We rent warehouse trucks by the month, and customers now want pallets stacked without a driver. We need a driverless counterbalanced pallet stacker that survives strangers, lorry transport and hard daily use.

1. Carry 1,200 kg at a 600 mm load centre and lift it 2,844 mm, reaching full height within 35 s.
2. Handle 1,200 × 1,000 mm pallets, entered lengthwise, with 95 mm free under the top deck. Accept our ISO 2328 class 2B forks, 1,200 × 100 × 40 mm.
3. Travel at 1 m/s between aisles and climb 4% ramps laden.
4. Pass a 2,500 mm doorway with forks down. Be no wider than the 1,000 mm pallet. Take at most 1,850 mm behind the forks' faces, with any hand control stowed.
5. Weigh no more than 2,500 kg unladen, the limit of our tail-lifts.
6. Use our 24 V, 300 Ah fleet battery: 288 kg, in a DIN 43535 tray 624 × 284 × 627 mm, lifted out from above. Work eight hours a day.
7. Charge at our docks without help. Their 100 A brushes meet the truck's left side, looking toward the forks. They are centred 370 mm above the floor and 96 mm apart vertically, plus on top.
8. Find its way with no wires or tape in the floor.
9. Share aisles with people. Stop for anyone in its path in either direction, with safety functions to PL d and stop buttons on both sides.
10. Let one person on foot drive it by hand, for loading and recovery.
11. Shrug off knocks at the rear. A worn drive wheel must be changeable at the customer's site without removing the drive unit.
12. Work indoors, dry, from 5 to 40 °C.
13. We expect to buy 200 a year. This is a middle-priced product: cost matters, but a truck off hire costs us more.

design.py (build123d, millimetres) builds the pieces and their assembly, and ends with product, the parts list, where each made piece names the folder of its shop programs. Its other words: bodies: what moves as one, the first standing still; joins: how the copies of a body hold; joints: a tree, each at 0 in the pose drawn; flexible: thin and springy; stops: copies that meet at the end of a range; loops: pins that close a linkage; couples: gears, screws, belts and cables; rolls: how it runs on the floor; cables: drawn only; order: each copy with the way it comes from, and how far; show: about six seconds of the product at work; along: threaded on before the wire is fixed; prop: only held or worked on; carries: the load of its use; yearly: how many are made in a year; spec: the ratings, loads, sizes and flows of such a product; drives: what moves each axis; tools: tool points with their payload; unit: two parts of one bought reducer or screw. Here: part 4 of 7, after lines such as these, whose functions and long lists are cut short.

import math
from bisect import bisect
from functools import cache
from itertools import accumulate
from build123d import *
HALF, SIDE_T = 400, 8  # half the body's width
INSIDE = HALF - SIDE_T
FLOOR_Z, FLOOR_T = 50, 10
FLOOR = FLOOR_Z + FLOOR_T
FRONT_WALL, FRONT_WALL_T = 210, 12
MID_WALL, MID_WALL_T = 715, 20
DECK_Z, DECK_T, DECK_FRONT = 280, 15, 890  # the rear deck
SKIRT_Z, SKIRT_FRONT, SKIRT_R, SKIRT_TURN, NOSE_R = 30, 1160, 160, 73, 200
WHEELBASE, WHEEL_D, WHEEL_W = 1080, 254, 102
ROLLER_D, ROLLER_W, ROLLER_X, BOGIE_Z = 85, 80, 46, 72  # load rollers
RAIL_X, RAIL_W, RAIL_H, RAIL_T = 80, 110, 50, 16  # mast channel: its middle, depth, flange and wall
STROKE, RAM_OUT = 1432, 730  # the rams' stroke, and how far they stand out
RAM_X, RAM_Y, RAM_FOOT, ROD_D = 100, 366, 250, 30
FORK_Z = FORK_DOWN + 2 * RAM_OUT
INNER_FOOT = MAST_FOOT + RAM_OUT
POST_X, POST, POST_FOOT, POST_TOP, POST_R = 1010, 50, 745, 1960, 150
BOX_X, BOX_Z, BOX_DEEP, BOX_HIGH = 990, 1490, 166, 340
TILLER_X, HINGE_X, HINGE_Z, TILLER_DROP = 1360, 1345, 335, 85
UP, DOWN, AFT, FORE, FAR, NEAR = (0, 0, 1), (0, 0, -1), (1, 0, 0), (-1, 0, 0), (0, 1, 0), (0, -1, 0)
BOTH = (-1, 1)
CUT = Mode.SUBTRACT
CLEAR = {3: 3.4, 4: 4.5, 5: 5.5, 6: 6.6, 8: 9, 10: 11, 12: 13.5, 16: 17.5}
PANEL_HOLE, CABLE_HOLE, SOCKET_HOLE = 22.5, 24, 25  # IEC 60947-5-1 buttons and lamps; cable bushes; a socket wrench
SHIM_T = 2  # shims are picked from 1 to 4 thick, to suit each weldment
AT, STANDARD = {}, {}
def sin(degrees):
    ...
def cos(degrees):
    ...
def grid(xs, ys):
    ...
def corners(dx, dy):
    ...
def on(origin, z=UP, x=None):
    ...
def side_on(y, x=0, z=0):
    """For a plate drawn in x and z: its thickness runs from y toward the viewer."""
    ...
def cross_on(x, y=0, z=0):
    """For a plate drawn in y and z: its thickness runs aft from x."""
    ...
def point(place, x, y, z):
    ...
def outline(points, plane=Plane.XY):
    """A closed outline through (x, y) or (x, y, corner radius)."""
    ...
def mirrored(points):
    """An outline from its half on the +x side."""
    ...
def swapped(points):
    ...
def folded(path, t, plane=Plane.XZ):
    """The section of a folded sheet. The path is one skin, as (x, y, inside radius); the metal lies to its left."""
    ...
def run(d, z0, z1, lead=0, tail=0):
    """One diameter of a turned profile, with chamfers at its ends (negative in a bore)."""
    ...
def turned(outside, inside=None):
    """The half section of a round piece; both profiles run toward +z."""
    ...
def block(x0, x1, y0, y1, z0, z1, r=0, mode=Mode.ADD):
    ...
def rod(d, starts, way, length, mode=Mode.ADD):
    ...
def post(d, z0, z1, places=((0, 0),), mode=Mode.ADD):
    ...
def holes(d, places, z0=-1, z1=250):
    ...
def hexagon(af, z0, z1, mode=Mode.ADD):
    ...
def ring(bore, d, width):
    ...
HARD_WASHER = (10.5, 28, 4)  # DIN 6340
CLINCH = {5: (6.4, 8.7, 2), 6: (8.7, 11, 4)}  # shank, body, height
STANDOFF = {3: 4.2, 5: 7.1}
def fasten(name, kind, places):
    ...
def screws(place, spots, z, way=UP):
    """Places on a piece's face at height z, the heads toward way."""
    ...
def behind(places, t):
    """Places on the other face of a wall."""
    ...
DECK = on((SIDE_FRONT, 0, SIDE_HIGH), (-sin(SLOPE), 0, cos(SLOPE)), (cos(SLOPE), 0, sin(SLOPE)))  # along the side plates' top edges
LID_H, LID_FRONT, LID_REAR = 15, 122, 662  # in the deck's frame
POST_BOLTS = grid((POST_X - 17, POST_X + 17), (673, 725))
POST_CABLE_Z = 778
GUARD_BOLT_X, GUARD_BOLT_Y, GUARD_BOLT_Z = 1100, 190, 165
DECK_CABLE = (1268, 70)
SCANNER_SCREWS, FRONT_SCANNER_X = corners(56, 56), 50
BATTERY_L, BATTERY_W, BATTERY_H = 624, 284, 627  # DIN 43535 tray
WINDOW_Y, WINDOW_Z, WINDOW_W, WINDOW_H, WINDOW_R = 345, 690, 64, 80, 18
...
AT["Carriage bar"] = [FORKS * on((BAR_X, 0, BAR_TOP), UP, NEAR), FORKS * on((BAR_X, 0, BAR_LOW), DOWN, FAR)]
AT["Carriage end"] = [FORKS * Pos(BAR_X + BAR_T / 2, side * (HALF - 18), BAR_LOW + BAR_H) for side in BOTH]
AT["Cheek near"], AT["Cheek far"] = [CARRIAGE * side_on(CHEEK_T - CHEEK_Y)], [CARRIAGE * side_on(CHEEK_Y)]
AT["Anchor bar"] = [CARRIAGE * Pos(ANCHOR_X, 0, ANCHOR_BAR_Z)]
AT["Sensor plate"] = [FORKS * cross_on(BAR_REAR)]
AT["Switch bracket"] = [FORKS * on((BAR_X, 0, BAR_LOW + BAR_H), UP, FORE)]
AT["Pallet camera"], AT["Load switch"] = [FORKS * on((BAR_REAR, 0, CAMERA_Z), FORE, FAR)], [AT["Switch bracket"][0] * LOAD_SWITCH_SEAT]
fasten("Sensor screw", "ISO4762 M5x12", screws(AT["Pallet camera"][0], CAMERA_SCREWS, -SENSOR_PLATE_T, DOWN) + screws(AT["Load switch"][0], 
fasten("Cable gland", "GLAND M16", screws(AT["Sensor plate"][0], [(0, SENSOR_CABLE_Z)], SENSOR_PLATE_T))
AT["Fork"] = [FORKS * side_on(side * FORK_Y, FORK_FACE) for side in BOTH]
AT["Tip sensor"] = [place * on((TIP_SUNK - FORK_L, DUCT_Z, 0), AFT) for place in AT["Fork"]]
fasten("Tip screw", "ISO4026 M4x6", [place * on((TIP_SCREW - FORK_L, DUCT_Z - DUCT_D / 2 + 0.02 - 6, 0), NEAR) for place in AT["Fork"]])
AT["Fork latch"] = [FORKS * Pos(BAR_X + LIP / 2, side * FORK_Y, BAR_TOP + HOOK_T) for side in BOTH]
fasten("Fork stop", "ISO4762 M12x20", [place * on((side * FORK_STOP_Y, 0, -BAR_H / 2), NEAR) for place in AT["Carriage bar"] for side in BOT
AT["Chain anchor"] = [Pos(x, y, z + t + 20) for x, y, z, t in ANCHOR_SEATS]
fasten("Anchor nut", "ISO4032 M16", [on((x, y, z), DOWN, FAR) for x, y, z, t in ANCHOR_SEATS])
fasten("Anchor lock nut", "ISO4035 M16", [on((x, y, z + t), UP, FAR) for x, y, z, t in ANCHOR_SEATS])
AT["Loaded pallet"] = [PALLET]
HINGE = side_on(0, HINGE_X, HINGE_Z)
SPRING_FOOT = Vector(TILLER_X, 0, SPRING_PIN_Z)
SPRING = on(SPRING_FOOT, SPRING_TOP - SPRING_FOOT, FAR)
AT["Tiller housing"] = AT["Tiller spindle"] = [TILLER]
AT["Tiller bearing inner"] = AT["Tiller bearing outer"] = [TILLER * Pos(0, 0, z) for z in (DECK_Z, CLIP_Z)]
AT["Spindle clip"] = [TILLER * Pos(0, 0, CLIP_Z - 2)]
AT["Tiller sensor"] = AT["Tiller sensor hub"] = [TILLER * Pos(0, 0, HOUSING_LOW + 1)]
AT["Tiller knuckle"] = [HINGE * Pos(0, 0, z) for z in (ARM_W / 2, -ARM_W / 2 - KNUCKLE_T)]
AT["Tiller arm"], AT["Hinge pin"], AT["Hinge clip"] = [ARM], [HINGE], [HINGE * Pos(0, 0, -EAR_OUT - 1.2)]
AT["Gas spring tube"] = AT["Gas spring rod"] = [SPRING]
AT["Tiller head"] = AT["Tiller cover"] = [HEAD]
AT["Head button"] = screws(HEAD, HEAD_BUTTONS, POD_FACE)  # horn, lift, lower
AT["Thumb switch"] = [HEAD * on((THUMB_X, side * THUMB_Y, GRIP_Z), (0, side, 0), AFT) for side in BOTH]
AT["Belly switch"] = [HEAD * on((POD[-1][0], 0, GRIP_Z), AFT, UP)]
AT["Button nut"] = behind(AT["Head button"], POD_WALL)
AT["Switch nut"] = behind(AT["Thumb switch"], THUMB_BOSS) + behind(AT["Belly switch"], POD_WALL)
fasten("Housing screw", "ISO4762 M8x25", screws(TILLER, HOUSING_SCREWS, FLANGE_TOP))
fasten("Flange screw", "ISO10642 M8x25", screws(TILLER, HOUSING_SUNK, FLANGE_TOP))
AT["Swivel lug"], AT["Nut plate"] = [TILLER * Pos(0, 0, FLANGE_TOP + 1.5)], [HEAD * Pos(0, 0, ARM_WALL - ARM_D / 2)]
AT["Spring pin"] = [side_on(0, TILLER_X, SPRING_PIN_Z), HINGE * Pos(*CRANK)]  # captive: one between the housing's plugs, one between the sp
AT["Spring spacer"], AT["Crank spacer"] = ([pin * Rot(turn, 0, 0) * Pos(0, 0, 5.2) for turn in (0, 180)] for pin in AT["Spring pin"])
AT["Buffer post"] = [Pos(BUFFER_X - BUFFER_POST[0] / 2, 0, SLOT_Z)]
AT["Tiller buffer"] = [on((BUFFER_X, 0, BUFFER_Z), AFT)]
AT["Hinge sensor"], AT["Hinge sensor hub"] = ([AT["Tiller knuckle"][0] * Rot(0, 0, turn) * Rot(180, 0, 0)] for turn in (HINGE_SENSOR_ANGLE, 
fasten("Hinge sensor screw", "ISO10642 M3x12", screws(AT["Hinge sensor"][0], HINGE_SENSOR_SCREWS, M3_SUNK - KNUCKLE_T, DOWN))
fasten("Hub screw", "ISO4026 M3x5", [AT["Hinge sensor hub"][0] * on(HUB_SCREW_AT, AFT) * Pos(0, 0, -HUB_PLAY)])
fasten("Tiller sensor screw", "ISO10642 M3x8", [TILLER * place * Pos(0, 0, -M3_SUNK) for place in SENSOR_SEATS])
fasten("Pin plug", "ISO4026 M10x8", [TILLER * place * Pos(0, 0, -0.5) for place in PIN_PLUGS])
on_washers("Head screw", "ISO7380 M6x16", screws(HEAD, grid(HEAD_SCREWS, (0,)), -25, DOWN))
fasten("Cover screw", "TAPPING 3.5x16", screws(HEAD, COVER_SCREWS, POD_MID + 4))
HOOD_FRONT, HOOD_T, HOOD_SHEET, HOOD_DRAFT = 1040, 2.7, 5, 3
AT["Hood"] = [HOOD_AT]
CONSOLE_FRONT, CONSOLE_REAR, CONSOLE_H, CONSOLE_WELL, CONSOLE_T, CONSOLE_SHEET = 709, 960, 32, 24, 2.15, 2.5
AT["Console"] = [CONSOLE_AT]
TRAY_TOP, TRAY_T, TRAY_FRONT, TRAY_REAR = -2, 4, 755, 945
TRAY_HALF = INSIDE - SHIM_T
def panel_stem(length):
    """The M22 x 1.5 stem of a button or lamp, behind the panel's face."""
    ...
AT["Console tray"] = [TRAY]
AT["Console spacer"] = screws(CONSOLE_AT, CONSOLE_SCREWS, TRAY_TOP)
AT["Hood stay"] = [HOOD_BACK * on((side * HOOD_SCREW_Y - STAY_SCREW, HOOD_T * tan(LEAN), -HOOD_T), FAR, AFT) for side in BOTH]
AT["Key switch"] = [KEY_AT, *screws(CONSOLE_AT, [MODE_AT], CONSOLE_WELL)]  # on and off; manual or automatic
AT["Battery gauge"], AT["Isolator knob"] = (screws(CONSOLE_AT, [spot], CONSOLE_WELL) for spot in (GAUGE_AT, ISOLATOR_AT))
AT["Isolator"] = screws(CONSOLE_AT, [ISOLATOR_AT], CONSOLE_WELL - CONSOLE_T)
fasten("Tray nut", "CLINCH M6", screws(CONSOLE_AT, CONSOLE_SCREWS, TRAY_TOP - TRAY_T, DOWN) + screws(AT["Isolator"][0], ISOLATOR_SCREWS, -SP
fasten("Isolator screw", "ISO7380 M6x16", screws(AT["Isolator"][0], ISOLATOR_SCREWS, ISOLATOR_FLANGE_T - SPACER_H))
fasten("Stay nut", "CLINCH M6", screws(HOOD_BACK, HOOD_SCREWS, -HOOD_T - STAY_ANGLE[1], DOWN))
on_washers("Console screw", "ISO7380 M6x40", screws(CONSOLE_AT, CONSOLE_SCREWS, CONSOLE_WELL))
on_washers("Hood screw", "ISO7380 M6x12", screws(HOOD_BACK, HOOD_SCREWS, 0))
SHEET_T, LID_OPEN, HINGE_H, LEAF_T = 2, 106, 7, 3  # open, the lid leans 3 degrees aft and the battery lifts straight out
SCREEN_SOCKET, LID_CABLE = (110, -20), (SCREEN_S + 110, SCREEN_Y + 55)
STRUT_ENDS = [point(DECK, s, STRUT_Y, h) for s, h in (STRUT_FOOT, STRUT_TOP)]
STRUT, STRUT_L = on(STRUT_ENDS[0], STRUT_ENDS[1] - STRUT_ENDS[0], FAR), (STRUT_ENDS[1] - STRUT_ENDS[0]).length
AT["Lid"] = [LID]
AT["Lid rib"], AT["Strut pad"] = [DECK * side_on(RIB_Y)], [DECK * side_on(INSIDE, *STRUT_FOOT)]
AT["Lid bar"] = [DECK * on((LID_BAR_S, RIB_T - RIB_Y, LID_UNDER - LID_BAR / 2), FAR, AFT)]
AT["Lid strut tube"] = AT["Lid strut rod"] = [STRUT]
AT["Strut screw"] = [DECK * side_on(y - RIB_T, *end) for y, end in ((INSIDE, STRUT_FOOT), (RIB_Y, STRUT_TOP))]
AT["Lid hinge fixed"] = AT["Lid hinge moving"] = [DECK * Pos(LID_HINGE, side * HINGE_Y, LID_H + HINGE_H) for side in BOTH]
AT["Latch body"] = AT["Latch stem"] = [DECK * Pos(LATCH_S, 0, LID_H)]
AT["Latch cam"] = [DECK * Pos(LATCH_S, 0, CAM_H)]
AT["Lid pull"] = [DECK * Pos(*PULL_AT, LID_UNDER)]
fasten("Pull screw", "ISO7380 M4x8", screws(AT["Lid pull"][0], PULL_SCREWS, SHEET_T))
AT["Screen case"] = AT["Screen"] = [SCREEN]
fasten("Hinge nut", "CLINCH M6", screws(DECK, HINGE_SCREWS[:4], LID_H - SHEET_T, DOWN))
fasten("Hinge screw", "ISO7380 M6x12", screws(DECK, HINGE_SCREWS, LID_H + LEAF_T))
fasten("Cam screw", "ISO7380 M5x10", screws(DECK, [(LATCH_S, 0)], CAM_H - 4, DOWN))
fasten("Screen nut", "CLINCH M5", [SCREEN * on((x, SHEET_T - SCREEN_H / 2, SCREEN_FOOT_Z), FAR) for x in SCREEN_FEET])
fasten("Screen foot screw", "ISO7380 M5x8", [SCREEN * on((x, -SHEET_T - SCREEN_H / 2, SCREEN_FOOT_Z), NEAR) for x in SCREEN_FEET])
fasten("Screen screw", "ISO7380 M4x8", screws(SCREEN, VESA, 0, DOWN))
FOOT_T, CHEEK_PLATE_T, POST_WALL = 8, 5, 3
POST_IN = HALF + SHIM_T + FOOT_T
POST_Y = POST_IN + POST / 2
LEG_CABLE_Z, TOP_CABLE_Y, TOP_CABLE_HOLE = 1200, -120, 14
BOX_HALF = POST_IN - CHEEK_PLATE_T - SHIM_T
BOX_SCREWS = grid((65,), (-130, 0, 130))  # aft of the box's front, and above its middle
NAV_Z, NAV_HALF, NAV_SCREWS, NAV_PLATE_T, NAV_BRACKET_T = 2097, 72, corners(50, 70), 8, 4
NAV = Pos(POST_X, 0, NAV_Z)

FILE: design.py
@cache
def make_scanner_bracket():
    high = NAV_Z - POST_TOP
    with BuildPart() as part:
        extrude(folded([(-NAV_HALF, high), (-NAV_HALF, 0, 4), (NAV_HALF, 0, 4), (NAV_HALF, high)], NAV_BRACKET_T, Plane.YZ), 40, both=True)
        extrude(outline(mirrored([(38, -1), (38, 36), (19, high)]), Plane.XZ), 100, both=True, mode=Mode.INTERSECT)
        holes(CLEAR[5], NAV_SCREWS, -1, 10)
    return part.part


@cache
def make_levelling_plate():  # shimmed level when the scanner is calibrated
    with BuildPart() as part:
        block(-42, 42, -55, 55, 0, NAV_PLATE_T, 8)
        holes(CLEAR[5], NAV_SCREWS)
    return part.part


@cache
def make_navigation_scanner():
    with BuildPart() as part:
        block(-43, 43, -52, 52, 0, 46, 20)
        post(84, 46, 52)
        rod(15, [(-43, -20, 20)], FORE, 14)  # M12 socket
        holes(5, NAV_SCREWS, 0, 11)
    return part.part


def make_navigation_head():
    return revolved((run(70, 52, 116, 0, 5), None))


AT["Post"] = [Pos(POST_X, 0, 0)]
AT["Post foot"] = [side_on(y, POST_X) for y in (FOOT_T - POST_IN, POST_IN)]
AT["Post shim"] = [side_on(y, POST_X) for y in (-TRAY_HALF, INSIDE, -HALF, HALF + SHIM_T)]
AT["Post plug"] = [Pos(POST_X, side * POST_Y, POST_FOOT) for side in BOTH]
AT["Box cheek"] = [side_on(y, BOX_X, BOX_Z) for y in (CHEEK_PLATE_T - POST_IN, POST_IN)]
AT["Box shim"] = [side_on(y, BOX_X, BOX_Z) for y in (-BOX_HALF, BOX_HALF + SHIM_T)]
AT["Scanner bracket"], AT["Levelling plate"] = [NAV * Rot(180, 0, 0)], [NAV]
AT["Navigation scanner"] = AT["Navigation head"] = [NAV * Pos(0, 0, NAV_PLATE_T)]
fasten("Navigation screw", "ISO4762 M5x20", screws(NAV, NAV_SCREWS, -NAV_BRACKET_T, DOWN))
fasten("Post bolt", "ISO7380 M8x35", [on((x, side * POST_IN, z), (0, side, 0)) for side in BOTH for x, z in POST_BOLTS])
fasten("Post nut", "ISO4032 M8", [on((x, side * (TRAY_HALF - TRAY_T), z), (0, -side, 0)) for side in BOTH for x, z in POST_BOLTS])

# ---------------------------------------------------------------- control box: x is up, y toward the viewer, z aft
BOX = on((BOX_X, 0, BOX_Z), AFT, UP)
BOX_LIP, GASKET_FREE, GASKET_T, LAMP_AT = 24, 3, 2, (110, 82.5)
DOOR_SCREWS = grid((14 - BOX_HIGH / 2, BOX_HIGH / 2 - 14), (-360, -120, 120, 360))
DOOR_BUTTONS = grid((-90,), (-50, 0, 50))  # start, pause, reset
BOX_PLATE_SCREWS, BOX_PLATE_Z, BOX_PLATE_T = grid((-115, 115), (-335, 0, 335)), 12, 6
BOX_CABLE_Y, BOX_CABLE_Z, BUZZER_Z, ANTENNA_AT = 300, 55, 100, (-250, 90)
DOOR_Z = BOX_DEEP + GASKET_T

@cache
def make_box_body():
    x, t = BOX_HIGH / 2, SHEET_T
    with BuildPart() as part:
        extrude(folded([(BOX_LIP - x, BOX_DEEP), (-x, BOX_DEEP, t), (-x, 0, t), (x, 0, t), (x, BOX_DEEP, t), (x - BOX_LIP, BOX_DEEP)], t), BOX_HALF - t, both=True)
        holes(CLINCH[5][0], DOOR_SCREWS, BOX_DEEP - 5)
        holes(STANDOFF[5], BOX_PLATE_SCREWS, -1, 5)
        rod(CABLE_HOLE, [(-x, side * BOX_CABLE_Y, BOX_CABLE_Z) for side in BOTH], AFT, 5, CUT)
        rod(PANEL_HOLE, [(-x, 0, BUZZER_Z), (x - 5, *ANTENNA_AT)], AFT, 5, CUT)
    return part.part


@cache
def make_box_end():
    y, lip, t = BOX_HIGH / 2, BOX_HIGH / 2 - BOX_LIP - 2, SHEET_T
    with BuildPart() as part:
        extrude(outline(swapped(mirrored([(y, 0, 2 * t), (y, BOX_DEEP, 2 * t), (lip + t, BOX_DEEP), (lip + t, BOX_DEEP - 3 * t), (lip, BOX_DEEP - 3 * t)]))), t)
        extrude(folded([(BOX_DEEP - 10, 0), (BOX_DEEP, 0, t), (BOX_DEEP, 18)], t), lip, both=True)
        holes(PANEL_HOLE, grid(LAMP_AT[:1], (-LAMP_AT[1], LAMP_AT[1])))
        holes(CLINCH[6][0], BOX_SCREWS)
    return part.part


@cache
def make_box_door():
    with BuildPart() as part:
        block(-BOX_HIGH / 2, BOX_HIGH / 2, -BOX_HALF, BOX_HALF, 0, SHEET_T, 4)
        holes(CLEAR[5], DOOR_SCREWS)
        holes(PANEL_HOLE, DOOR_BUTTONS)
    return part.part


@cache
def make_door_gasket():
    with BuildPart() as part:
        block(4 - BOX_HIGH / 2, BOX_HIGH / 2 - 4, 4 - BOX_HALF, BOX_HALF - 4, 0, GASKET_FREE)
        block(BOX_LIP - BOX_HIGH / 2, BOX_HIGH / 2 - BOX_LIP, 18 - BOX_HALF, BOX_HALF - 18, -1, 5, mode=CUT)
        holes(11, DOOR_SCREWS)
    return part.part


def make_door_spacer():  # the screws clamp through these, which leave the foam squeezed by a third
    return ring(5.3, 10, GASKET_T)


def make_amber_lamp():
    return revolved((panel_stem(32) + run(60, 0, 8) + [(28, 8), (27, 17), (22, 25), (13, 30), (4, 31.5)], None))


def make_stop_button():
    return revolved((panel_stem(18) + run(50, 0, 2) + run(29, 2, 14) + run(40, 14, 28, 2, 6), None))


@cache
def make_stop_contacts():
    with BuildPart() as part:
        block(-15, 15, -20, 20, 0, 44, 3)
        holes(22, [(0, 0)], -1, 20)
    return part.part


def make_door_button():
    return revolved((panel_stem(40) + run(29, 0, 3, 0, 1) + run(21, 3, 5), None))


def make_buzzer():
    return revolved((panel_stem(35) + run(30, 0, 8, 0, 2), None))


def make_antenna():
    return revolved((panel_stem(14) + run(54, 0, 12, 0, 6), None))


AT["Box body"] = [BOX]
AT["Box end"] = [on((BOX_X, side * BOX_HALF, BOX_Z), (0, -side, 0), AFT) for side in BOTH]
AT["Door gasket"], AT["Box door"] = [BOX * Pos(0, 0, BOX_DEEP)], [BOX * Pos(0, 0, DOOR_Z)]
AT["Door spacer"] = screws(BOX, DOOR_SCREWS, BOX_DEEP)
AT["Amber lamp"], AT["Stop button"] = ([on((BOX_X + LAMP_AT[0], side * BOX_HALF, BOX_Z + up * LAMP_AT[1]), (0, side, 0), AFT) for side in BOTH] for up in (1, -1))
AT["Stop contacts"] = behind(AT["Stop button"], SHEET_T)
AT["Door button"] = screws(BOX, DOOR_BUTTONS, DOOR_Z + SHEET_T)
AT["Buzzer"], AT["Antenna"] = [BOX * on((-BOX_HIGH / 2, 0, BUZZER_Z), FORE)], [BOX * on((BOX_HIGH / 2, *ANTENNA_AT), AFT)]
AT["Panel nut"] = (behind(AT["Amber lamp"] + AT["Buzzer"] + AT["Antenna"] + AT["Door button"] + AT["Latch body"], SHEET_T)
                   + behind(AT["Key switch"][1:] + AT["Battery gauge"], CONSOLE_T) + behind(AT["Key switch"][:1], HOOD_T + 0.4))
fasten("Door nut", "CLINCH M5", screws(BOX, DOOR_SCREWS, BOX_DEEP - SHEET_T, DOWN))
fasten("Door screw", "ISO7380 M5x12", screws(BOX, DOOR_SCREWS, DOOR_Z + SHEET_T))
fasten("Box nut", "CLINCH M6", [s for place in AT["Box end"] for s in screws(place, BOX_SCREWS, SHEET_T)])
fasten("Box screw", "ISO7380 M6x16", [s for place in AT["Box end"] for s in screws(place, BOX_SCREWS, -CHEEK_PLATE_T - SHIM_T, DOWN)])
fasten("Plate standoff", "STANDOFF M5x12", screws(BOX, BOX_PLATE_SCREWS, 0))
fasten("Plate screw", "ISO7380 M5x12", screws(BOX, BOX_PLATE_SCREWS, BOX_PLATE_Z + BOX_PLATE_T))

# ---------------------------------------------------------------- rear guard and safety scanners
BUMPER_Z, BUMPER_TOP, BUMPER_T, BUMPER_TOP_T, BUMPER_REAR, BUMPER_HALF = 120, 185, 6, 5, 1540, 450
BUMPER_PLAN = [(410, 1008), (BUMPER_HALF, 1046, 10), (BUMPER_HALF, 1390, 80), (170, BUMPER_REAR, 120)]  # y, x, inside radius
SCANNER_W, SCANNER_BODY, SCANNER_H, CORNER_X, CORNER_Y, BUMPER_FOOT_T = 80, 65, 95, 1341, 393, 10
# Guard and chassis are both weldments: the guard stands clear all round, each foot is shimmed to its wall (1 to 7), and its slot takes the bolt 4.5 to either side and 2 up or down
BUMPER_GAP, BUMPER_SHIM_T, BUMPER_SLOT, BUMPER_FOOT_W = 5, 4, (19, 14), 56
# Under each corner of the guard a scanner watches the rear and its whole flank; the third looks forward under the forks, which travel 300 up.
CORNER_SCANNERS = [on((CORNER_X, side * CORNER_Y, BUMPER_TOP), DOWN, (side * sin(SKIRT_TURN), cos(SKIRT_TURN), 0)) for side in BOTH]


@cache
def make_guard_band():
    with BuildPart() as part:
        extrude(folded([(-p[0], BUMPER_REAR - p[1], *p[2:]) for p in BUMPER_PLAN] + [(p[0], BUMPER_REAR - p[1], *p[2:]) for p in BUMPER_PLAN[::-1]], BUMPER_T), (BUMPER_TOP - BUMPER_Z) / 2, both=True)
    return part.part


@cache
def make_guard_top():
    with BuildPart() as part:
        extrude(outline(swapped(mirrored([(*p[:2], *[r + BUMPER_T for r in p[2:]]) for p in BUMPER_PLAN]))), BUMPER_TOP_T)
        extrude(body_plan(900, BUMPER_GAP), BUMPER_TOP_T, mode=CUT)
        holes(CLEAR[5], [tuple(point(place, x, y, 0))[:2] for place in CORNER_SCANNERS for x, y in SCANNER_SCREWS])
    return part.part


@cache
def make_guard_foot():
    with BuildPart() as part:
        block(-28, BUMPER_TOP - GUARD_BOLT_Z, -BUMPER_FOOT_W / 2, BUMPER_FOOT_W / 2, 0, BUMPER_FOOT_T)
        extrude(slot_sketch(*BUMPER_SLOT, 90), BUMPER_FOOT_T, mode=CUT)
    return part.part


@cache
def make_guard_shim():
    with BuildPart() as part:
        block(-26, 16, 2 - BUMPER_FOOT_W / 2, BUMPER_FOOT_W / 2 - 2, 0, BUMPER_SHIM_T, 4)
        holes(CLEAR[10], [(0, 0)])
    return part.part


def make_guard_washer():
    return make_foot_washer()


@cache
def make_safety_scanner():
    half = SCANNER_W / 2
    with BuildPart() as part:
        block(-half, half, -half, half, 0, SCANNER_BODY, 20)
        revolve(turned([(half - 8, SCANNER_BODY), (half - 2, SCANNER_H - 6), (half - 2, SCANNER_H - 2), (half - 4, SCANNER_H)]), Axis.Z)  # window
        rod(15, [(0, half, 30)], FAR, 12)
        holes(5, SCANNER_SCREWS, 0, 11)
    return part.part


AT["Guard band"] = [on((BUMPER_REAR, 0, (BUMPER_TOP + BUMPER_Z) / 2), FORE, FAR)]
AT["Guard top"] = [Pos(0, 0, BUMPER_TOP)]
AT["Guard shim"] = [on((GUARD_BOLT_X, side * HALF, GUARD_BOLT_Z), (0, side, 0), UP) for side in BOTH] + [skirt_face(side * GUARD_BOLT_Y, GUARD_BOLT_Z) for side in BOTH]
AT["Guard foot"] = [place * Pos(0, 0, BUMPER_SHIM_T) for place in AT["Guard shim"]]
AT["Guard washer"] = [place * Pos(0, 0, BUMPER_FOOT_T) for place in AT["Guard foot"]]
AT["Safety scanner"] = [Pos(FRONT_SCANNER_X, 0, FLOOR), *CORNER_SCANNERS]
fasten("Guard bolt", "ISO4017 M10x40", behind(AT["Guard shim"], SIDE_T))
fasten("Guard nut", "ISO4032 M10", [place * Pos(0, 0, HARD_WASHER[2]) for place in AT["Guard washer"]])
fasten("Front scanner screw", "ISO7380 M5x18", screws(AT["Safety scanner"][0], SCANNER_SCREWS, -FLOOR_T, DOWN))
fasten("Rear scanner screw", "ISO7380 M5x12", [s for place in CORNER_SCANNERS for s in screws(place, SCANNER_SCREWS, -BUMPER_TOP_T, DOWN)])

# ---------------------------------------------------------------- hydraulics
PACK = Pos(PACK_X, PACK_Y, PACK_Z)


@cache
def make_power_pack():
    with BuildPart() as part:
        block(-PACK_FACE, PACK_FACE, -PACK_FACE, PACK_FACE, -22, 22, 8)  # pump block
        revolve(turned(run(112, 22, 176, 0, 3) + run(70, 176, 184, 0, 3)), Axis.Z)  # motor
        revolve(turned(run(192, -307, -180, 8) + run(196, -180, -174) + run(192, -174, -47, 0, 8) + run(125, -47, -22)), Axis.Z)  # tank
        rod(36, [(0, 90, -87)], FAR, 28)  # filler
        block(-62, 62, PACK_FACE, PACK_FACE + 62, -22, 78)  # valve block
        rod(32, [(x, PACK_FACE + 62, z) for x, z in ((-42, 0), (-5, 0), (42, 0), (42, 48))], FAR, 66)  # solenoids
        post(18, 78, 92, grid((-40, 0, 40), (PACK_FACE + 35,)))  # G1/4 ports
        post(60, 66, 122, [(0, -84)])  # starting contactor
        post(10, 122, 136, grid((-16, 16), (-90,)))
        rod(10, [(side * PACK_HOLES / 2, -PACK_FACE, 0) for side in BOTH], FAR, 18, CUT)
    return part.part


@cache
def make_hose_tee():
    with BuildPart() as part:
        block(-22, 22, -26, 14, 0, 28, 3)
        rod(15, [(-36, 0, 16)], AFT, 72)
        rod(15, [(0, 0, 16)], FAR, 28)
        holes(CLEAR[8], [(0, -16)])
        holes(PORT[0], [(0, 3)], 15, 28)
    return part.part


@cache
def make_pressure_sensor():  # weighs the load, and tells when the carriage has come to rest and the chains go slack
    with BuildPart() as part:
        revolve(turned(run(PORT[0], -12, 0) + run(19, 0, 48) + run(15, 48, 60)), Axis.Z)
        hexagon(19, 0, 10)
    return part.part


AT["Power pack"], AT["Hose tee"] = [PACK], [cross_on(FRONT_WALL + FRONT_WALL_T, TEE_Y, TEE_Z + 16)]
fasten("Pack bolt", "ISO4017 M10x25", screws(AT["Pack bracket"][0], grid((-PACK_HOLES / 2, PACK_HOLES / 2), (0,)), 10))
fasten("Tee screw", "ISO4762 M8x40", screws(AT["Hose tee"][0], [(0, -16)], 28))
AT["Pressure sensor"] = screws(AT["Hose tee"][0], [(0, 3)], 28)

# ---------------------------------------------------------------- power panel and what the control box holds
PANEL_X, PANEL_Y, PANEL_T, FLANGE_T = (738, 935), 372, 8, 4
PANEL = Pos(0, 0, SLAB_TOP)
FRAME_CLAMP = DRIVE * Rot(0, 0, LOOP_ANGLE[0]) * Pos(LOOP_R[0], 0, LOOP_Z - CLAMP_H / 2)
LOOP_POSTS, LOOP_POST_H = [tuple(point(FRAME_CLAMP, x, y, 0))[:2] for x, y in CLAMP_SCREWS], LOOP_Z - CLAMP_H / 2 - SLAB_TOP - PANEL_T
BOX_PLATE = BOX * Pos(0, 0, BOX_PLATE_Z)
PANEL_SCREWS = grid([x + SLAB_T / 2 for x in SLAB_X], (-SLAB_EYES, SLAB_EYES))
UNITS = {"Traction inverter": (150, 180, 62), "Steering drive": (100, 140, 45), "Main contactor": (56, 84, 70), "Charging contactor": (56, 84, 70), "Main fuse": (40, 110, 30), "Branch fuses": (70, 76, 24), "Converter": (90, 130, 40),
         "Network switch": (90, 90, 30), "Computer": (130, 220, 60), "Radio": (80, 110, 28)}  # along x, along y over the flanges, high
STUD_H, PLUG_H = 12, 10
STUDS = {"Traction inverter": grid((55,), (-26, 0, 26)) + grid((-55,), (-50, 50)), "Steering drive": grid((-35,), (-35, -10)), "Main contactor": grid((0,), (-15, 15)), "Main fuse": grid((0,), (-28, 28)),
         "Branch fuses": corners(40, 24), "Charging contactor": grid((0,), (-15, 15))}
PLUGS = {"Traction inverter": grid((0,), (-55, -35, 35, 55)) + grid((20,), (55, -55)), "Steering drive": grid((35,), (-30, -10, 10, 30)) + grid((-35,), (30, 10)), "Main contactor": [(19, 0)],
         "Charging contactor": [(19, 0)], "Converter": grid((-30, 30), (-30, 0, 30)), "Network switch": grid((-30, -10, 10, 30), (-15, 15)), "Computer": grid((-50,), (-60, -30, 0, 30, 60)), "Radio": grid((20,), (-25, 0, 25))}
ON_PANEL = {"Traction inverter": (850, -10), "Steering drive": (880, 165), "Main contactor": (795, -155), "Main fuse": (775, -268), "Branch fuses": (880, -145), "Converter": (882, -255), "Network switch": (840, 288)}
UNDER_PANEL = {"Charging contactor": (895, -260)}
IN_BOX = {"Computer": (25, -190), "Radio": (-90, -190), "Network switch": (-70, 70)}
BOARD_L, BOARD_W, BOARD_T, BOARD_POST = 110, 80, 1.6, 14
BOARD_PLUGS, BOARD_PLUG_H = {"supply": (-28, 30), "inputs": (22, 30), "enables": (-28, -30), "outputs": (20, -30)}, 9
BOARD_SCREWS = corners(BOARD_L - 10, BOARD_W - 10)
PANEL_BOARD, BOX_BOARD = Pos(783, 165) * Rot(0, 0, 90), Pos(-70, 230) * Rot(0, 0, 90)
SAFETY_LEADS = ["height", "pressure", "front scanner", "lower", "network", "far stop", "steering", "centre", "far scanner",
                "supply", "contactor", "charging", "inverter", "speed", "mode", "near stop", "tiller", "near scanner",
                "lift", "release", "brake", "battery", "dock", "reset"]
ON_RAIL = {"Safety controller": (100, 160, 115, dict(zip(SAFETY_LEADS, grid((-38, 38, 0), range(-68, 69, 17))))),
           "Terminal block": (60, 80, 48, dict(enumerate(grid((-20, 20), (-30, -10, 10, 30)))))}  # high, wide, deep, terminals
DIN_AT = (62, 115)


def unit_screws(name, at=(0, 0)):
    return [(at[0] + x, at[1] + y) for x, y in corners(UNITS[name][0] - 14, UNITS[name][1] - 14)]


def board_screws(place):
    return [tuple(point(place, x, y, 0))[:2] for x, y in BOARD_SCREWS]


@cache
def unit(name):
    """A bought unit on its flanges, with its power studs and signal plugs on top."""
    length, width, high = UNITS[name]
    with BuildPart() as part:
        block(-length / 2, length / 2, -width / 2, width / 2, 0, FLANGE_T, 4)
        block(-length / 2, length / 2, 14 - width / 2, width / 2 - 14, 0, high, 5)
        if name in STUDS:
            post(14, high, high + STUD_H, STUDS[name])
        for x, y in PLUGS.get(name, ()):
            block(x - 7, x + 7, y - 8, y + 8, high, high + PLUG_H, 1)
        holes(CLEAR[4], unit_screws(name))
    return part.part


def make_traction_inverter():
    return unit("Traction inverter")


def make_steering_drive():
    return unit("Steering drive")


def make_main_contactor():
    return unit("Main contactor")


def make_charging_contactor():
    return unit("Charging contactor")


def make_main_fuse():
    return unit("Main fuse")


def make_branch_fuses():
    return unit("Branch fuses")


def make_converter():
    return unit("Converter")


def make_network_switch():
    return unit("Network switch")


def make_computer():
    return unit("Computer")


def make_radio():
    return unit("Radio")


@cache
def make_power_panel():
    with BuildPart() as part:
        block(*PANEL_X, -PANEL_Y, PANEL_Y, 0, PANEL_T, 8)
        block(PANEL_X[1] - 10, LOOP_POSTS[0][0] + 14, LOOP_POSTS[1][1] - 14, LOOP_POSTS[0][1] + 14, 0, PANEL_T, 8)
        holes(6, LOOP_POSTS)
        holes(CLEAR[10], PANEL_SCREWS)
        holes(4, [spot for name, at in (ON_PANEL | UNDER_PANEL).items() for spot in unit_screws(name, at)])
        holes(STANDOFF[3], board_screws(PANEL_BOARD))
    return part.part


@cache
def make_box_plate():
    with BuildPart() as part:
        block(-138, 138, -350, 350, 0, BOX_PLATE_T, 8)
        holes(CLEAR[5], BOX_PLATE_SCREWS)
        holes(4, [spot for name, at in IN_BOX.items() for spot in unit_screws(name, at)] + [(DIN_AT[0] + x, DIN_AT[1] + y) for x, y in DIN_SCREWS])
        holes(STANDOFF[3], board_screws(BOX_BOARD))
    return part.part


@cache
def make_io_board():
    with BuildPart() as part:
        block(-BOARD_L / 2, BOARD_L / 2, -BOARD_W / 2, BOARD_W / 2, 0, BOARD_T)
        holes(3.2, BOARD_SCREWS)
    return part.part


@cache
def make_mounting_rail():  # EN 60715, 35 x 7.5
    with BuildPart() as part:
        extrude(outline(mirrored([(13.5, 0), (13.5, 6.5), (17.5, 6.5), (17.5, 7.5), (12.5, 7.5), (12.5, 1)]), Plane.XZ), DIN_L / 2, both=True)
        holes(CLEAR[4], DIN_SCREWS)
    return part.part


@cache
def rail_device(name):
    high, wide, deep, plugs = ON_RAIL[name]
    with BuildPart() as part:
        block(-high / 2, high / 2, -wide / 2, wide / 2, 4, deep, 2)
        extrude(outline(mirrored([(15, 0), (15, 6.5), (17.5, 6.5), (17.5, 7.5)]), Plane.XZ), wide, both=True, mode=CUT)
        holes(8, plugs.values(), deep - 5)
    return part.part


def make_safety_controller():
    return rail_device("Safety controller")


def make_terminal_block():
    return rail_device("Terminal block")


@cache
def make_battery_socket():
    with BuildPart() as part:
        block(-27, 27, -30, 30, 0, 25, 3)
        holes(CLEAR[6], SOCKET_SCREWS)
    return part.part


@cache
def make_battery_plug():
    with BuildPart() as part:
        block(-27, 27, -90, -30, 1, 25, 3)
        block(-22, 22, -75, -50, 25, 40, 3)  # grip
    return part.part


def make_cable_bush():
    return revolved((run(CABLE_HOLE + 0.3, -6, 0, 1) + run(30, 0, 2), run(19, -6, 2)))


def make_cable_sleeve():
    return revolved((run(CABLE_HOLE + 0.3, TRAY_HALF - TRAY_T - POST_IN - POST_WALL, 0, 1) + run(30, 0, 2), run(19, TRAY_HALF - TRAY_T - POST_IN - POST_WALL, 2)))


def make_post_grommet():
    return revolved((run(TOP_CABLE_HOLE + 0.3, -POST_WALL, 0, 0.5) + run(18, 0, 2, 0, 0.5), run(10, -POST_WALL, 2)))

@cache
def make_window_trim():
    with BuildPart() as part:
        block(-WINDOW_W / 2, WINDOW_W / 2, -WINDOW_H / 2, WINDOW_H / 2, 0, MID_WALL_T, WINDOW_R)
        block(2 - WINDOW_W / 2, WINDOW_W / 2 - 2, 2 - WINDOW_H / 2, WINDOW_H / 2 - 2, -1, 30, WINDOW_R - 2, CUT)
    return part.part


AT["Power panel"], AT["Box plate"] = [PANEL], [BOX_PLATE]
PANEL_UNITS = {name: PANEL * Pos(*at, PANEL_T) for name, at in ON_PANEL.items()} | {name: PANEL * Pos(*at) * Rot(180, 0, 0) for name, at in UNDER_PANEL.items()}
BOX_UNITS = {name: BOX_PLATE * Pos(*at, BOX_PLATE_T) for name, at in IN_BOX.items()}
for name in UNITS:
    AT[name] = [places[name] for places in (PANEL_UNITS, BOX_UNITS) if name in places]
AT["IO board"] = [PANEL * PANEL_BOARD * Pos(0, 0, BOARD_POST), BOX_PLATE * BOX_BOARD * Pos(0, 0, BOARD_POST)]
AT["Mounting rail"] = [BOX_PLATE * Pos(*DIN_AT, BOX_PLATE_T), Pos(*BALLAST_RAIL, UPPER_TOP) * Rot(0, 0, -90)]
AT["Terminal block"], AT["Safety controller"] = AT["Mounting rail"][:1], AT["Mounting rail"][1:]
AT["Battery socket"] = AT["Battery plug"] = [AT["Battery"][0] * Pos(*SOCKET_AT, BATTERY_H)]
AT["Loop post"] = screws(PANEL, LOOP_POSTS, PANEL_T)
AT["Loop clamp"] = [FRAME_CLAMP, AT["Loop bracket"][0] * Pos(CLAMP_UP, 0, LOOP_BRACKET_T)]
AT["Cable bush"] = ([on((FRONT_WALL + FRONT_WALL_T, y, z), AFT) for y, z in ((-LOOM_Y, LOOM_Z), (LOOM_Y, LOOM_Z), LOW_CABLE)]
                    + [Pos(DECK_CABLE[0], side * DECK_CABLE[1], DECK_Z) for side in BOTH] + [skirt_face(side * SCANNER_CABLE_Y, GUARD_BOLT_Z) for side in BOTH]
                    + [on((POST_X, side * POST_IN, LEG_CABLE_Z), (0, -side, 0)) for side in BOTH]
                    + [BOX * on((-BOX_HIGH / 2, side * BOX_CABLE_Y, BOX_CABLE_Z), FORE) for side in BOTH] + [DECK * Pos(*LID_CABLE, LID_H)]
                    + [on((FRONT_WALL + FRONT_WALL_T, side * RAM_Y, PORT_Z), AFT) for side in BOTH])
AT["Cable sleeve"] = [on((POST_X, side * (TRAY_HALF - TRAY_T), POST_CABLE_Z), (0, -side, 0)) for side in BOTH]
AT["Post grommet"] = [on((POST_X - POST / 2, TOP_CABLE_Y, POST_TOP - POST / 2), FORE)]
AT["Window trim"] = [cross_on(MID_WALL, side * WINDOW_Y, WINDOW_Z) for side in BOTH]
fasten("Panel screw", "ISO4762 M10x20", screws(PANEL, PANEL_SCREWS, PANEL_T))
fasten("Unit screw", "ISO4762 M4x10", [s for places in (PANEL_UNITS, BOX_UNITS) for name, place in places.items() for s in screws(place, unit_screws(name), FLANGE_T)])
fasten("Rail screw", "ISO7380 M4x6", [s for place in AT["Mounting rail"] for s in screws(place, DIN_SCREWS, 1)])
fasten("Loop screw", "ISO4762 M6x120", screws(AT["Loop clamp"][0], CLAMP_SCREWS, CLAMP_H))
fasten("Loop clamp screw", "ISO4762 M6x50", screws(AT["Loop clamp"][1], CLAMP_SCREWS, CLAMP_H))
fasten("Board standoff", "STANDOFF M3x14", [s for place in AT["IO board"] for s in screws(place, BOARD_SCREWS, -BOARD_POST)])
fasten("Board screw", "ISO4762 M3x6", [s for place in AT["IO board"] for s in screws(place, BOARD_SCREWS, BOARD_T)])
fasten("Socket screw", "ISO4762 M6x35", screws(AT["Battery socket"][0], SOCKET_SCREWS, 25))


# ---------------------------------------------------------------- what moves as one, and what holds it together
def copies(name, *numbers):
    return [f"{name}-{k}" for k in numbers or range(1, len(AT[name]) + 1)]


def every(*names):
    return [copy for name in names for copy in copies(name)]


def share(k, parts, *names):
    """The k-th of so many equal shares of these pieces' copies."""
    return [copy for name in names for copy in copies(name)[k * len(AT[name]) // parts:(k + 1) * len(AT[name]) // parts]]


def each_to_each(how, these, those):
    return [[a, b, how] for a in these for b in those]


def in_turn(how, these, those):
    """Each of these with its own one of those; neighbours share one where those are fewer."""
    return [[a, those[k * len(those) // len(these)], how] for k, a in enumerate(these)]


ROLLER_SEAT = ("Roller stub", "Side roller", "Mast roller inner", "Roller clip")
SIDES = ("near", "far")
BODIES = {
    "frame": ["Floor plate-1"],
    "steering head": every("Gearbox case", "Ring gear", "Slewing ring inner", "Inner ring screw", "Traction stator", "Motor screw", "Steering lug", "Traction brake", "Brake screw", "Traction encoder", "Encoder screw",
                           "Loop bracket", "Bracket screw", "Loop clamp screw") + ["Loop clamp-2"],
    "drive wheel": every("Gearbox output", "Wheel hub", "Drive tyre", "Tyre band", "Wheel bolt"),
    "traction rotor": every("Traction rotor", "Gearbox input", "Brake key", "Brake disc", "Encoder hub"),
    "countershaft": every("Gearbox countershaft"),
    "steering pinion": every("Steering shaft", "Steering pinion", "Pinion key", "Pinion washer", "Pinion screw"),
    "inner mast": every("Inner rail", "Cross bar", "Head plate", "Head tie", "Pulley hanger", "Pulley pin", "Pulley bearing inner", "Pulley shim", "Pulley spacer", "Pulley clip",
                        "Ram rod", "Ram piston", "Piston seal", "Rod screw", "Wire eye") + share(0, 2, *ROLLER_SEAT),
    "carriage": every("Carriage bar", "Carriage end", "Cheek near", "Cheek far", "Anchor bar", "Sensor plate", "Switch bracket", "Pallet camera", "Load switch", "Sensor screw", "Fork", "Fork latch",
                      "Fork stop", "Tip sensor", "Tip screw", "Cable gland", "Loaded pallet")
                + share(1, 2, *ROLLER_SEAT, "Chain anchor", "Anchor nut", "Anchor lock nut"),
    **{f"mast roller {k + 1}": share(k, 8, "Mast roller outer") for k in range(8)},
    **{f"pulley {k + 1}": share(k, 3, "Pulley", "Pulley bearing outer") for k in range(3)},
    **{f"{side} bogie": share(k, 2, "Bogie link", "Link bush", "Roller axle", "Roller bearing inner", "Roller shim") for k, side in enumerate(SIDES)},
    **{f"load roller {k + 1}": share(k, 4, "Load roller", "Roller core", "Roller bearing outer") for k in range(4)},
    "tiller swivel": every("Tiller spindle", "Tiller bearing inner", "Spindle clip", "Swivel lug", "Spring spacer", "Hinge pin", "Hinge clip",
                           "Tiller sensor hub", "Buffer post", "Tiller buffer", "Hinge sensor hub", "Hub screw") + ["Spring pin-1"],
    "tiller": every("Tiller arm", "Tiller knuckle", "Crank spacer", "Nut plate", "Tiller head", "Tiller cover", "Head button", "Thumb switch", "Belly switch",
                    "Button nut", "Switch nut", "Head screw washer", "Head screw", "Cover screw", "Hinge sensor", "Hinge sensor screw") + ["Spring pin-2"],
    "gas spring tube": every("Gas spring tube"),
    "gas spring rod": every("Gas spring rod"),
    "lid": every("Lid", "Lid rib", "Lid bar", "Lid hinge moving", "Hinge nut", "Latch body", "Lid pull", "Pull screw", "Screen case", "Screen", "Screen nut", "Screen foot screw", "Screen screw")
           + share(0, 2, "Hinge screw") + ["Panel nut-8", "Cable bush-12", "Strut screw-2"],
    "lid strut tube": every("Lid strut tube"),
    "lid strut rod": every("Lid strut rod"),
    "latch": every("Latch stem", "Latch cam", "Cam screw"),
}
BUSH_HOSTS = 3 * ["Front wall-1"] + 2 * ["Rear deck-1"] + 2 * ["Skirt-1"] + 2 * ["Post-1"] + 2 * ["Box body-1"] + ["Lid-1"] + 2 * ["Front wall-1"]
SIDE_PLATES = every("Charging side plate", "Side plate")
JOINS = [
    # MAG fillet welds; TIG on the 2 mm sheet
    *each_to_each("weld", SIDE_PLATES, every("Floor plate", "Front wall", "Middle wall", "Rear deck", "Skirt", "Hinge rail")),
    *each_to_each("weld", every("Floor plate"), every("Front wall", "Middle wall", "Battery stop")),
    *each_to_each("weld", every("Rear deck"), every("Skirt", "Hood stay")),
    *in_turn("weld", every("Wheel stub near", "Wheel stub far"), SIDE_PLATES),
    *in_turn("weld", every("Corner cap"), SIDE_PLATES),
    ["Pack bracket-1", "Front wall-1", "weld"],
    ["Strut pad-1", "Side plate-1", "weld"],
    *each_to_each("weld", every("Guard top"), every("Guard band", "Guard foot")),
    *each_to_each("weld", every("Outer rail"), every("Top tie")),
    *in_turn("weld", every("Tie lug"), 2 * every("Outer rail")),
    *[join for name in ("Ram foot", "Ram saddle", "Guard tab") for join in in_turn("weld", every(name), every("Outer rail"))],
    ["Anchor shelf-1", "Top tie-1", "weld"],
    *in_turn("weld", every("Tie lug"), every("Mast tie")),
    *[join for name in ("Ram base", "Ram head") for join in in_turn("weld", every(name), every("Ram tube"))],
    *each_to_each("weld", every("Inner rail"), every("Cross bar", "Head plate", "Head tie")),
    *each_to_each("weld", every("Head plate"), every("Head tie", "Pulley hanger")),
    *in_turn("weld", every("Roller stub"), every("Inner rail", "Cheek near", "Cheek far")),
    *each_to_each("weld", every("Carriage bar"), every("Carriage end", "Cheek near", "Cheek far", "Sensor plate")),
    ["Switch bracket-1", "Carriage bar-2", "weld"],
    *each_to_each("weld", every("Anchor bar"), every("Cheek near", "Cheek far")),
    *each_to_each("weld", every("Tiller arm"), every("Tiller knuckle", "Nut plate")),
    *each_to_each("weld", every("Swivel lug", "Buffer post"), every("Tiller spindle")),
    *each_to_each("weld", every("Lid"), every("Lid rib", "Lid bar")),
    *each_to_each("weld", every("Post"), every("Post foot", "Box cheek", "Scanner bracket")),
    *each_to_each("weld", every("Box body"), every("Box end")),
    # bearings, bushes, plugs and pins
    *[join for a, b in (("Link bush", "Bogie link"), ("Roller bearing outer", "Roller core"), ("Tyre band", "Wheel hub"), ("Pulley bearing outer", "Pulley"), ("Side roller", "Roller stub"),
                        ("Tiller bearing outer", "Tiller housing"), ("Tiller bearing inner", "Tiller spindle"), ("Post plug", "Post"), ("Post grommet", "Post"), ("Cable sleeve", "Post foot")) for join in in_turn("press", every(a), every(b))],
    ["Spring pin-1", "Tiller spindle-1", "press"],
    *[join for k in range(2) for join in each_to_each("press", share(k, 2, "Roller axle"), share(k, 2, "Bogie link"))],
    *in_turn("press", every("Bogie pin", "Hinge pin"), every("Wheel stub near", "Wheel stub far", "Tiller spindle")),  # on the land under the head
    *each_to_each("press", ["Spring pin-2"], every("Tiller knuckle")),
    *in_turn("press", every("Cable bush"), BUSH_HOSTS),
    # nuts and standoffs that clinch: the sheet flows into their undercuts as they are pressed in
    *[join for a, b in (("Hinge nut", "Lid"), ("Screen nut", "Screen case"), ("Door nut", "Box body"), ("Box nut", "Box end"), ("Plate standoff", "Box body"),
                        ("Tab nut", "Guard tab"), ("Stay nut", "Hood stay"), ("Tray nut", "Console tray")) for join in in_turn("press", every(a), every(b))],
    *in_turn("press", every("Board standoff"), every("Power panel", "Box plate")),
    *[join for a, b in (("Bogie clip", "Bogie pin"), ("Pulley clip", "Pulley pin"), ("Hinge clip", "Hinge pin"), ("Roller clip", "Roller stub"), ("Spindle clip", "Tiller spindle")) for join in in_turn("snap", every(a), every(b))],
    *in_turn("clamp", every("Terminal block", "Safety controller"), every("Mounting rail")),
    *in_turn("glue", every("Window trim"), every("Middle wall")),
    ["Door gasket-1", "Box body-1", "glue"],
    *each_to_each("rests", every("Loaded pallet"), every("Fork")),  # it goes with the carriage all the way down
]


def xyz(v):
    return [round(c, 4) + 0.0 for c in Vector(v)]


def joint(name, parent, body, at, axis, kind="hinge", **more):
    return {"name": name, "type": kind, "on": parent, "moves": body, "at": xyz(at), "axis": xyz(axis), **more}


def idler(body, parent, place):
    return joint(body, parent, body, place.position, FAR)


DECK_UP = Plane(DECK).z_dir
LIFT_RANGE = [-RAM_OUT, STROKE - RAM_OUT]
SWIVEL = 90
JOINTS = [
    joint("steering", "frame", "steering head", DRIVE.position, UP, range=[-STEER_LIMIT, STEER_LIMIT]),
    joint("traction", "steering head", "drive wheel", WHEEL.position, FAR),
    joint("countershaft", "steering head", "countershaft", (WHEELBASE, COUNTER_Y, GEAR_Z), UP),
    joint("traction rotor", "steering head", "traction rotor", (WHEELBASE, 0, NECK_TOP), UP),
    joint("steering pinion", "frame", "steering pinion", PINION.position, UP),
    joint("lift", "frame", "inner mast", (RAIL_X, 0, INNER_FOOT), UP, "slide", range=LIFT_RANGE),
    joint("carriage", "inner mast", "carriage", (RAIL_X, 0, FORK_Z), UP, "slide", range=LIFT_RANGE),
    *[idler(f"mast roller {k + 1}", "inner mast" if k < 4 else "carriage", place) for k, place in enumerate(AT["Mast roller outer"])],
    *[idler(f"pulley {k + 1}", "inner mast", place) for k, place in enumerate(PULLEYS)],
    *[joint(f"{side} bogie", "frame", f"{side} bogie", (0, way * BOGIE_Y, BOGIE_Z), FAR, range=[-BOGIE_ROCK, BOGIE_ROCK], holds_by="load") for side, way in zip(SIDES, BOTH)],
    *[idler(f"load roller {k + 1}", f"{SIDES[k // 2]} bogie", place) for k, place in enumerate(AT["Load roller"])],
    joint("tiller swivel", "frame", "tiller swivel", (TILLER_X, 0, DECK_Z), UP, range=[-SWIVEL, SWIVEL], holds_by="hand"),
    joint("tiller", "tiller swivel", "tiller", HINGE.position, FAR, range=[0, TILLER_DROP], holds_by="hand"),  # let go, the gas spring's 19 N m raise its 14
    joint("gas spring swing", "tiller swivel", "gas spring tube", SPRING_FOOT, FAR),
    joint("gas spring", "gas spring tube", "gas spring rod", SPRING_FOOT, Plane(SPRING).z_dir, "slide", range=[-32, 0]),
    joint("lid", "frame", "lid", point(DECK, LID_HINGE, 0, LID_H + HINGE_H), FAR, range=[0, LID_OPEN], after={"latch": 90}, holds_by="hand"),  # shut by its weight; open past centre, and by the strut
    joint("lid strut swing", "frame", "lid strut tube", STRUT_ENDS[0], FAR),
    joint("lid strut", "lid strut tube", "lid strut rod", STRUT_ENDS[0], Plane(STRUT).z_dir, "slide", range=[0, 165]),
    joint("latch", "lid", "latch", AT["Latch stem"][0].position, DECK_UP, range=[0, 90], holds_by=["Latch body-1", "Latch stem-1"]),
]
STOPS = [
    {"joint": "lift", "at": LIFT_RANGE[0], "between": ["Ram piston-1", "Ram base-1"]},
    {"joint": "lift", "at": LIFT_RANGE[1], "between": ["Ram piston-1", "Ram gland-1"]},
    *[{"joint": f"{side} bogie", "at": way * BOGIE_ROCK, "between": [f"Bogie link-{2 * k + 1}", f"Wheel stub {side}-1"]} for k, side in enumerate(SIDES) for way in BOTH],
    *[{"joint": "tiller swivel", "at": way * SWIVEL, "between": ["Swivel lug-1", f"Housing screw-{k + 1}"]} for k, way in enumerate(BOTH)],
    {"joint": "tiller", "at": 0, "between": ["Tiller arm-1", "Tiller buffer-1"]},
    {"joint": "tiller", "at": TILLER_DROP, "between": ["Tiller knuckle-1", "Tiller spindle-1"]},
    {"joint": "lid", "at": 0, "between": ["Lid-1", "Side plate-1"]},
    {"joint": "lid", "at": LID_OPEN, "between": ["Lid hinge moving-1", "Lid hinge fixed-1"]},
]

# ---------------------------------------------------------------- order of assembly
def put(what, way=UP, travel=80):
    return [{"put": [what] if isinstance(what, str) else what, "from": xyz(way), "travel": travel}]


def fit(what, travel=40, sense=1):
    """Puts each of these copies in along its own axis."""
    ways = {}
    for copy in what:
        name, number = copy.rsplit("-", 1)
        ways.setdefault(tuple(xyz(Plane(AT[name][int(number) - 1]).z_dir * sense)), []).append(copy)
    return [step for way, same in ways.items() for step in put(same, way, travel)]


def fit_all(*names, travel=40):
    return [step for name in names for step in fit(every(name), travel)]


def group(name, *steps):
    return [{"group": name, "steps": [step for some in steps for step in some]}]


def by_path(name, *moves, **more):
    return [{"put": [name], "path": [xyz(move) for move in moves], **more}]


def load_roller_steps(k):
    near, far = (share(2 * k + j, 8, "Roller bearing inner", "Roller bearing outer") for j in range(2))
    return group(f"load roller {k + 1}", put(share(k, 4, "Load roller", "Roller core")), put(near, NEAR), put(f"Roller axle-{k + 1}", FAR, 120), put(far, FAR),
                 put(f"Roller shim-{2 * k + 1}", NEAR), put(f"Roller shim-{2 * k + 2}", FAR))


def bogie_steps(k):
    near, far = 2 * k + 1, 2 * k + 2
    return load_roller_steps(2 * k) + load_roller_steps(2 * k + 1) + group(
        f"{SIDES[k]} bogie", put(f"Bogie link-{near}"), put(f"Link bush-{near}", NEAR), put(f"@load roller {near}", FAR), put(f"@load roller {far}", FAR), put(f"Bogie link-{far}", FAR), put(f"Link bush-{far}", FAR))


def cylinder_steps(n):
    return (group(f"rod {n}", put(f"Ram rod-{n}"), put(f"Ram piston-{n}", DOWN), put(f"Piston seal-{n}", DOWN))
            + group(f"gland {n}", put(f"Ram gland-{n}"), put(f"Rod wiper-{n}"))
            + group(f"cylinder {n}", put(f"Ram tube-{n}"), put(f"Ram base-{n}", DOWN), put(f"Ram head-{n}"), put(f"@rod {n}", UP, 850), put(f"@gland {n}", UP, 900)))


def pulley_steps(k):
    near, far = (share(2 * k + j, 6, "Pulley bearing inner", "Pulley bearing outer") for j in range(2))
    return group(f"pulley {k + 1}", put(f"Pulley-{k + 1}"), put(near, NEAR), put(f"Pulley spacer-{k + 1}", FAR), put(far, FAR))


def roller_steps(k):
    return fit(share(k, 2, "Mast roller inner", "Mast roller outer")) + fit(share(k, 2, "Roller clip")) + fit(share(k, 2, "Side roller"))


def anchor_group(n):
    return group(f"anchor {n}", put(f"Chain anchor-{n}"), put(f"Anchor lock nut-{n}", DOWN))


def anchor_steps(*numbers):
    return [step for n in numbers for step in put(f"@anchor {n}") + put(f"Anchor nut-{n}", DOWN, 50)]


PANEL_SCREW_COUNT = 4 * len(PANEL_UNITS)
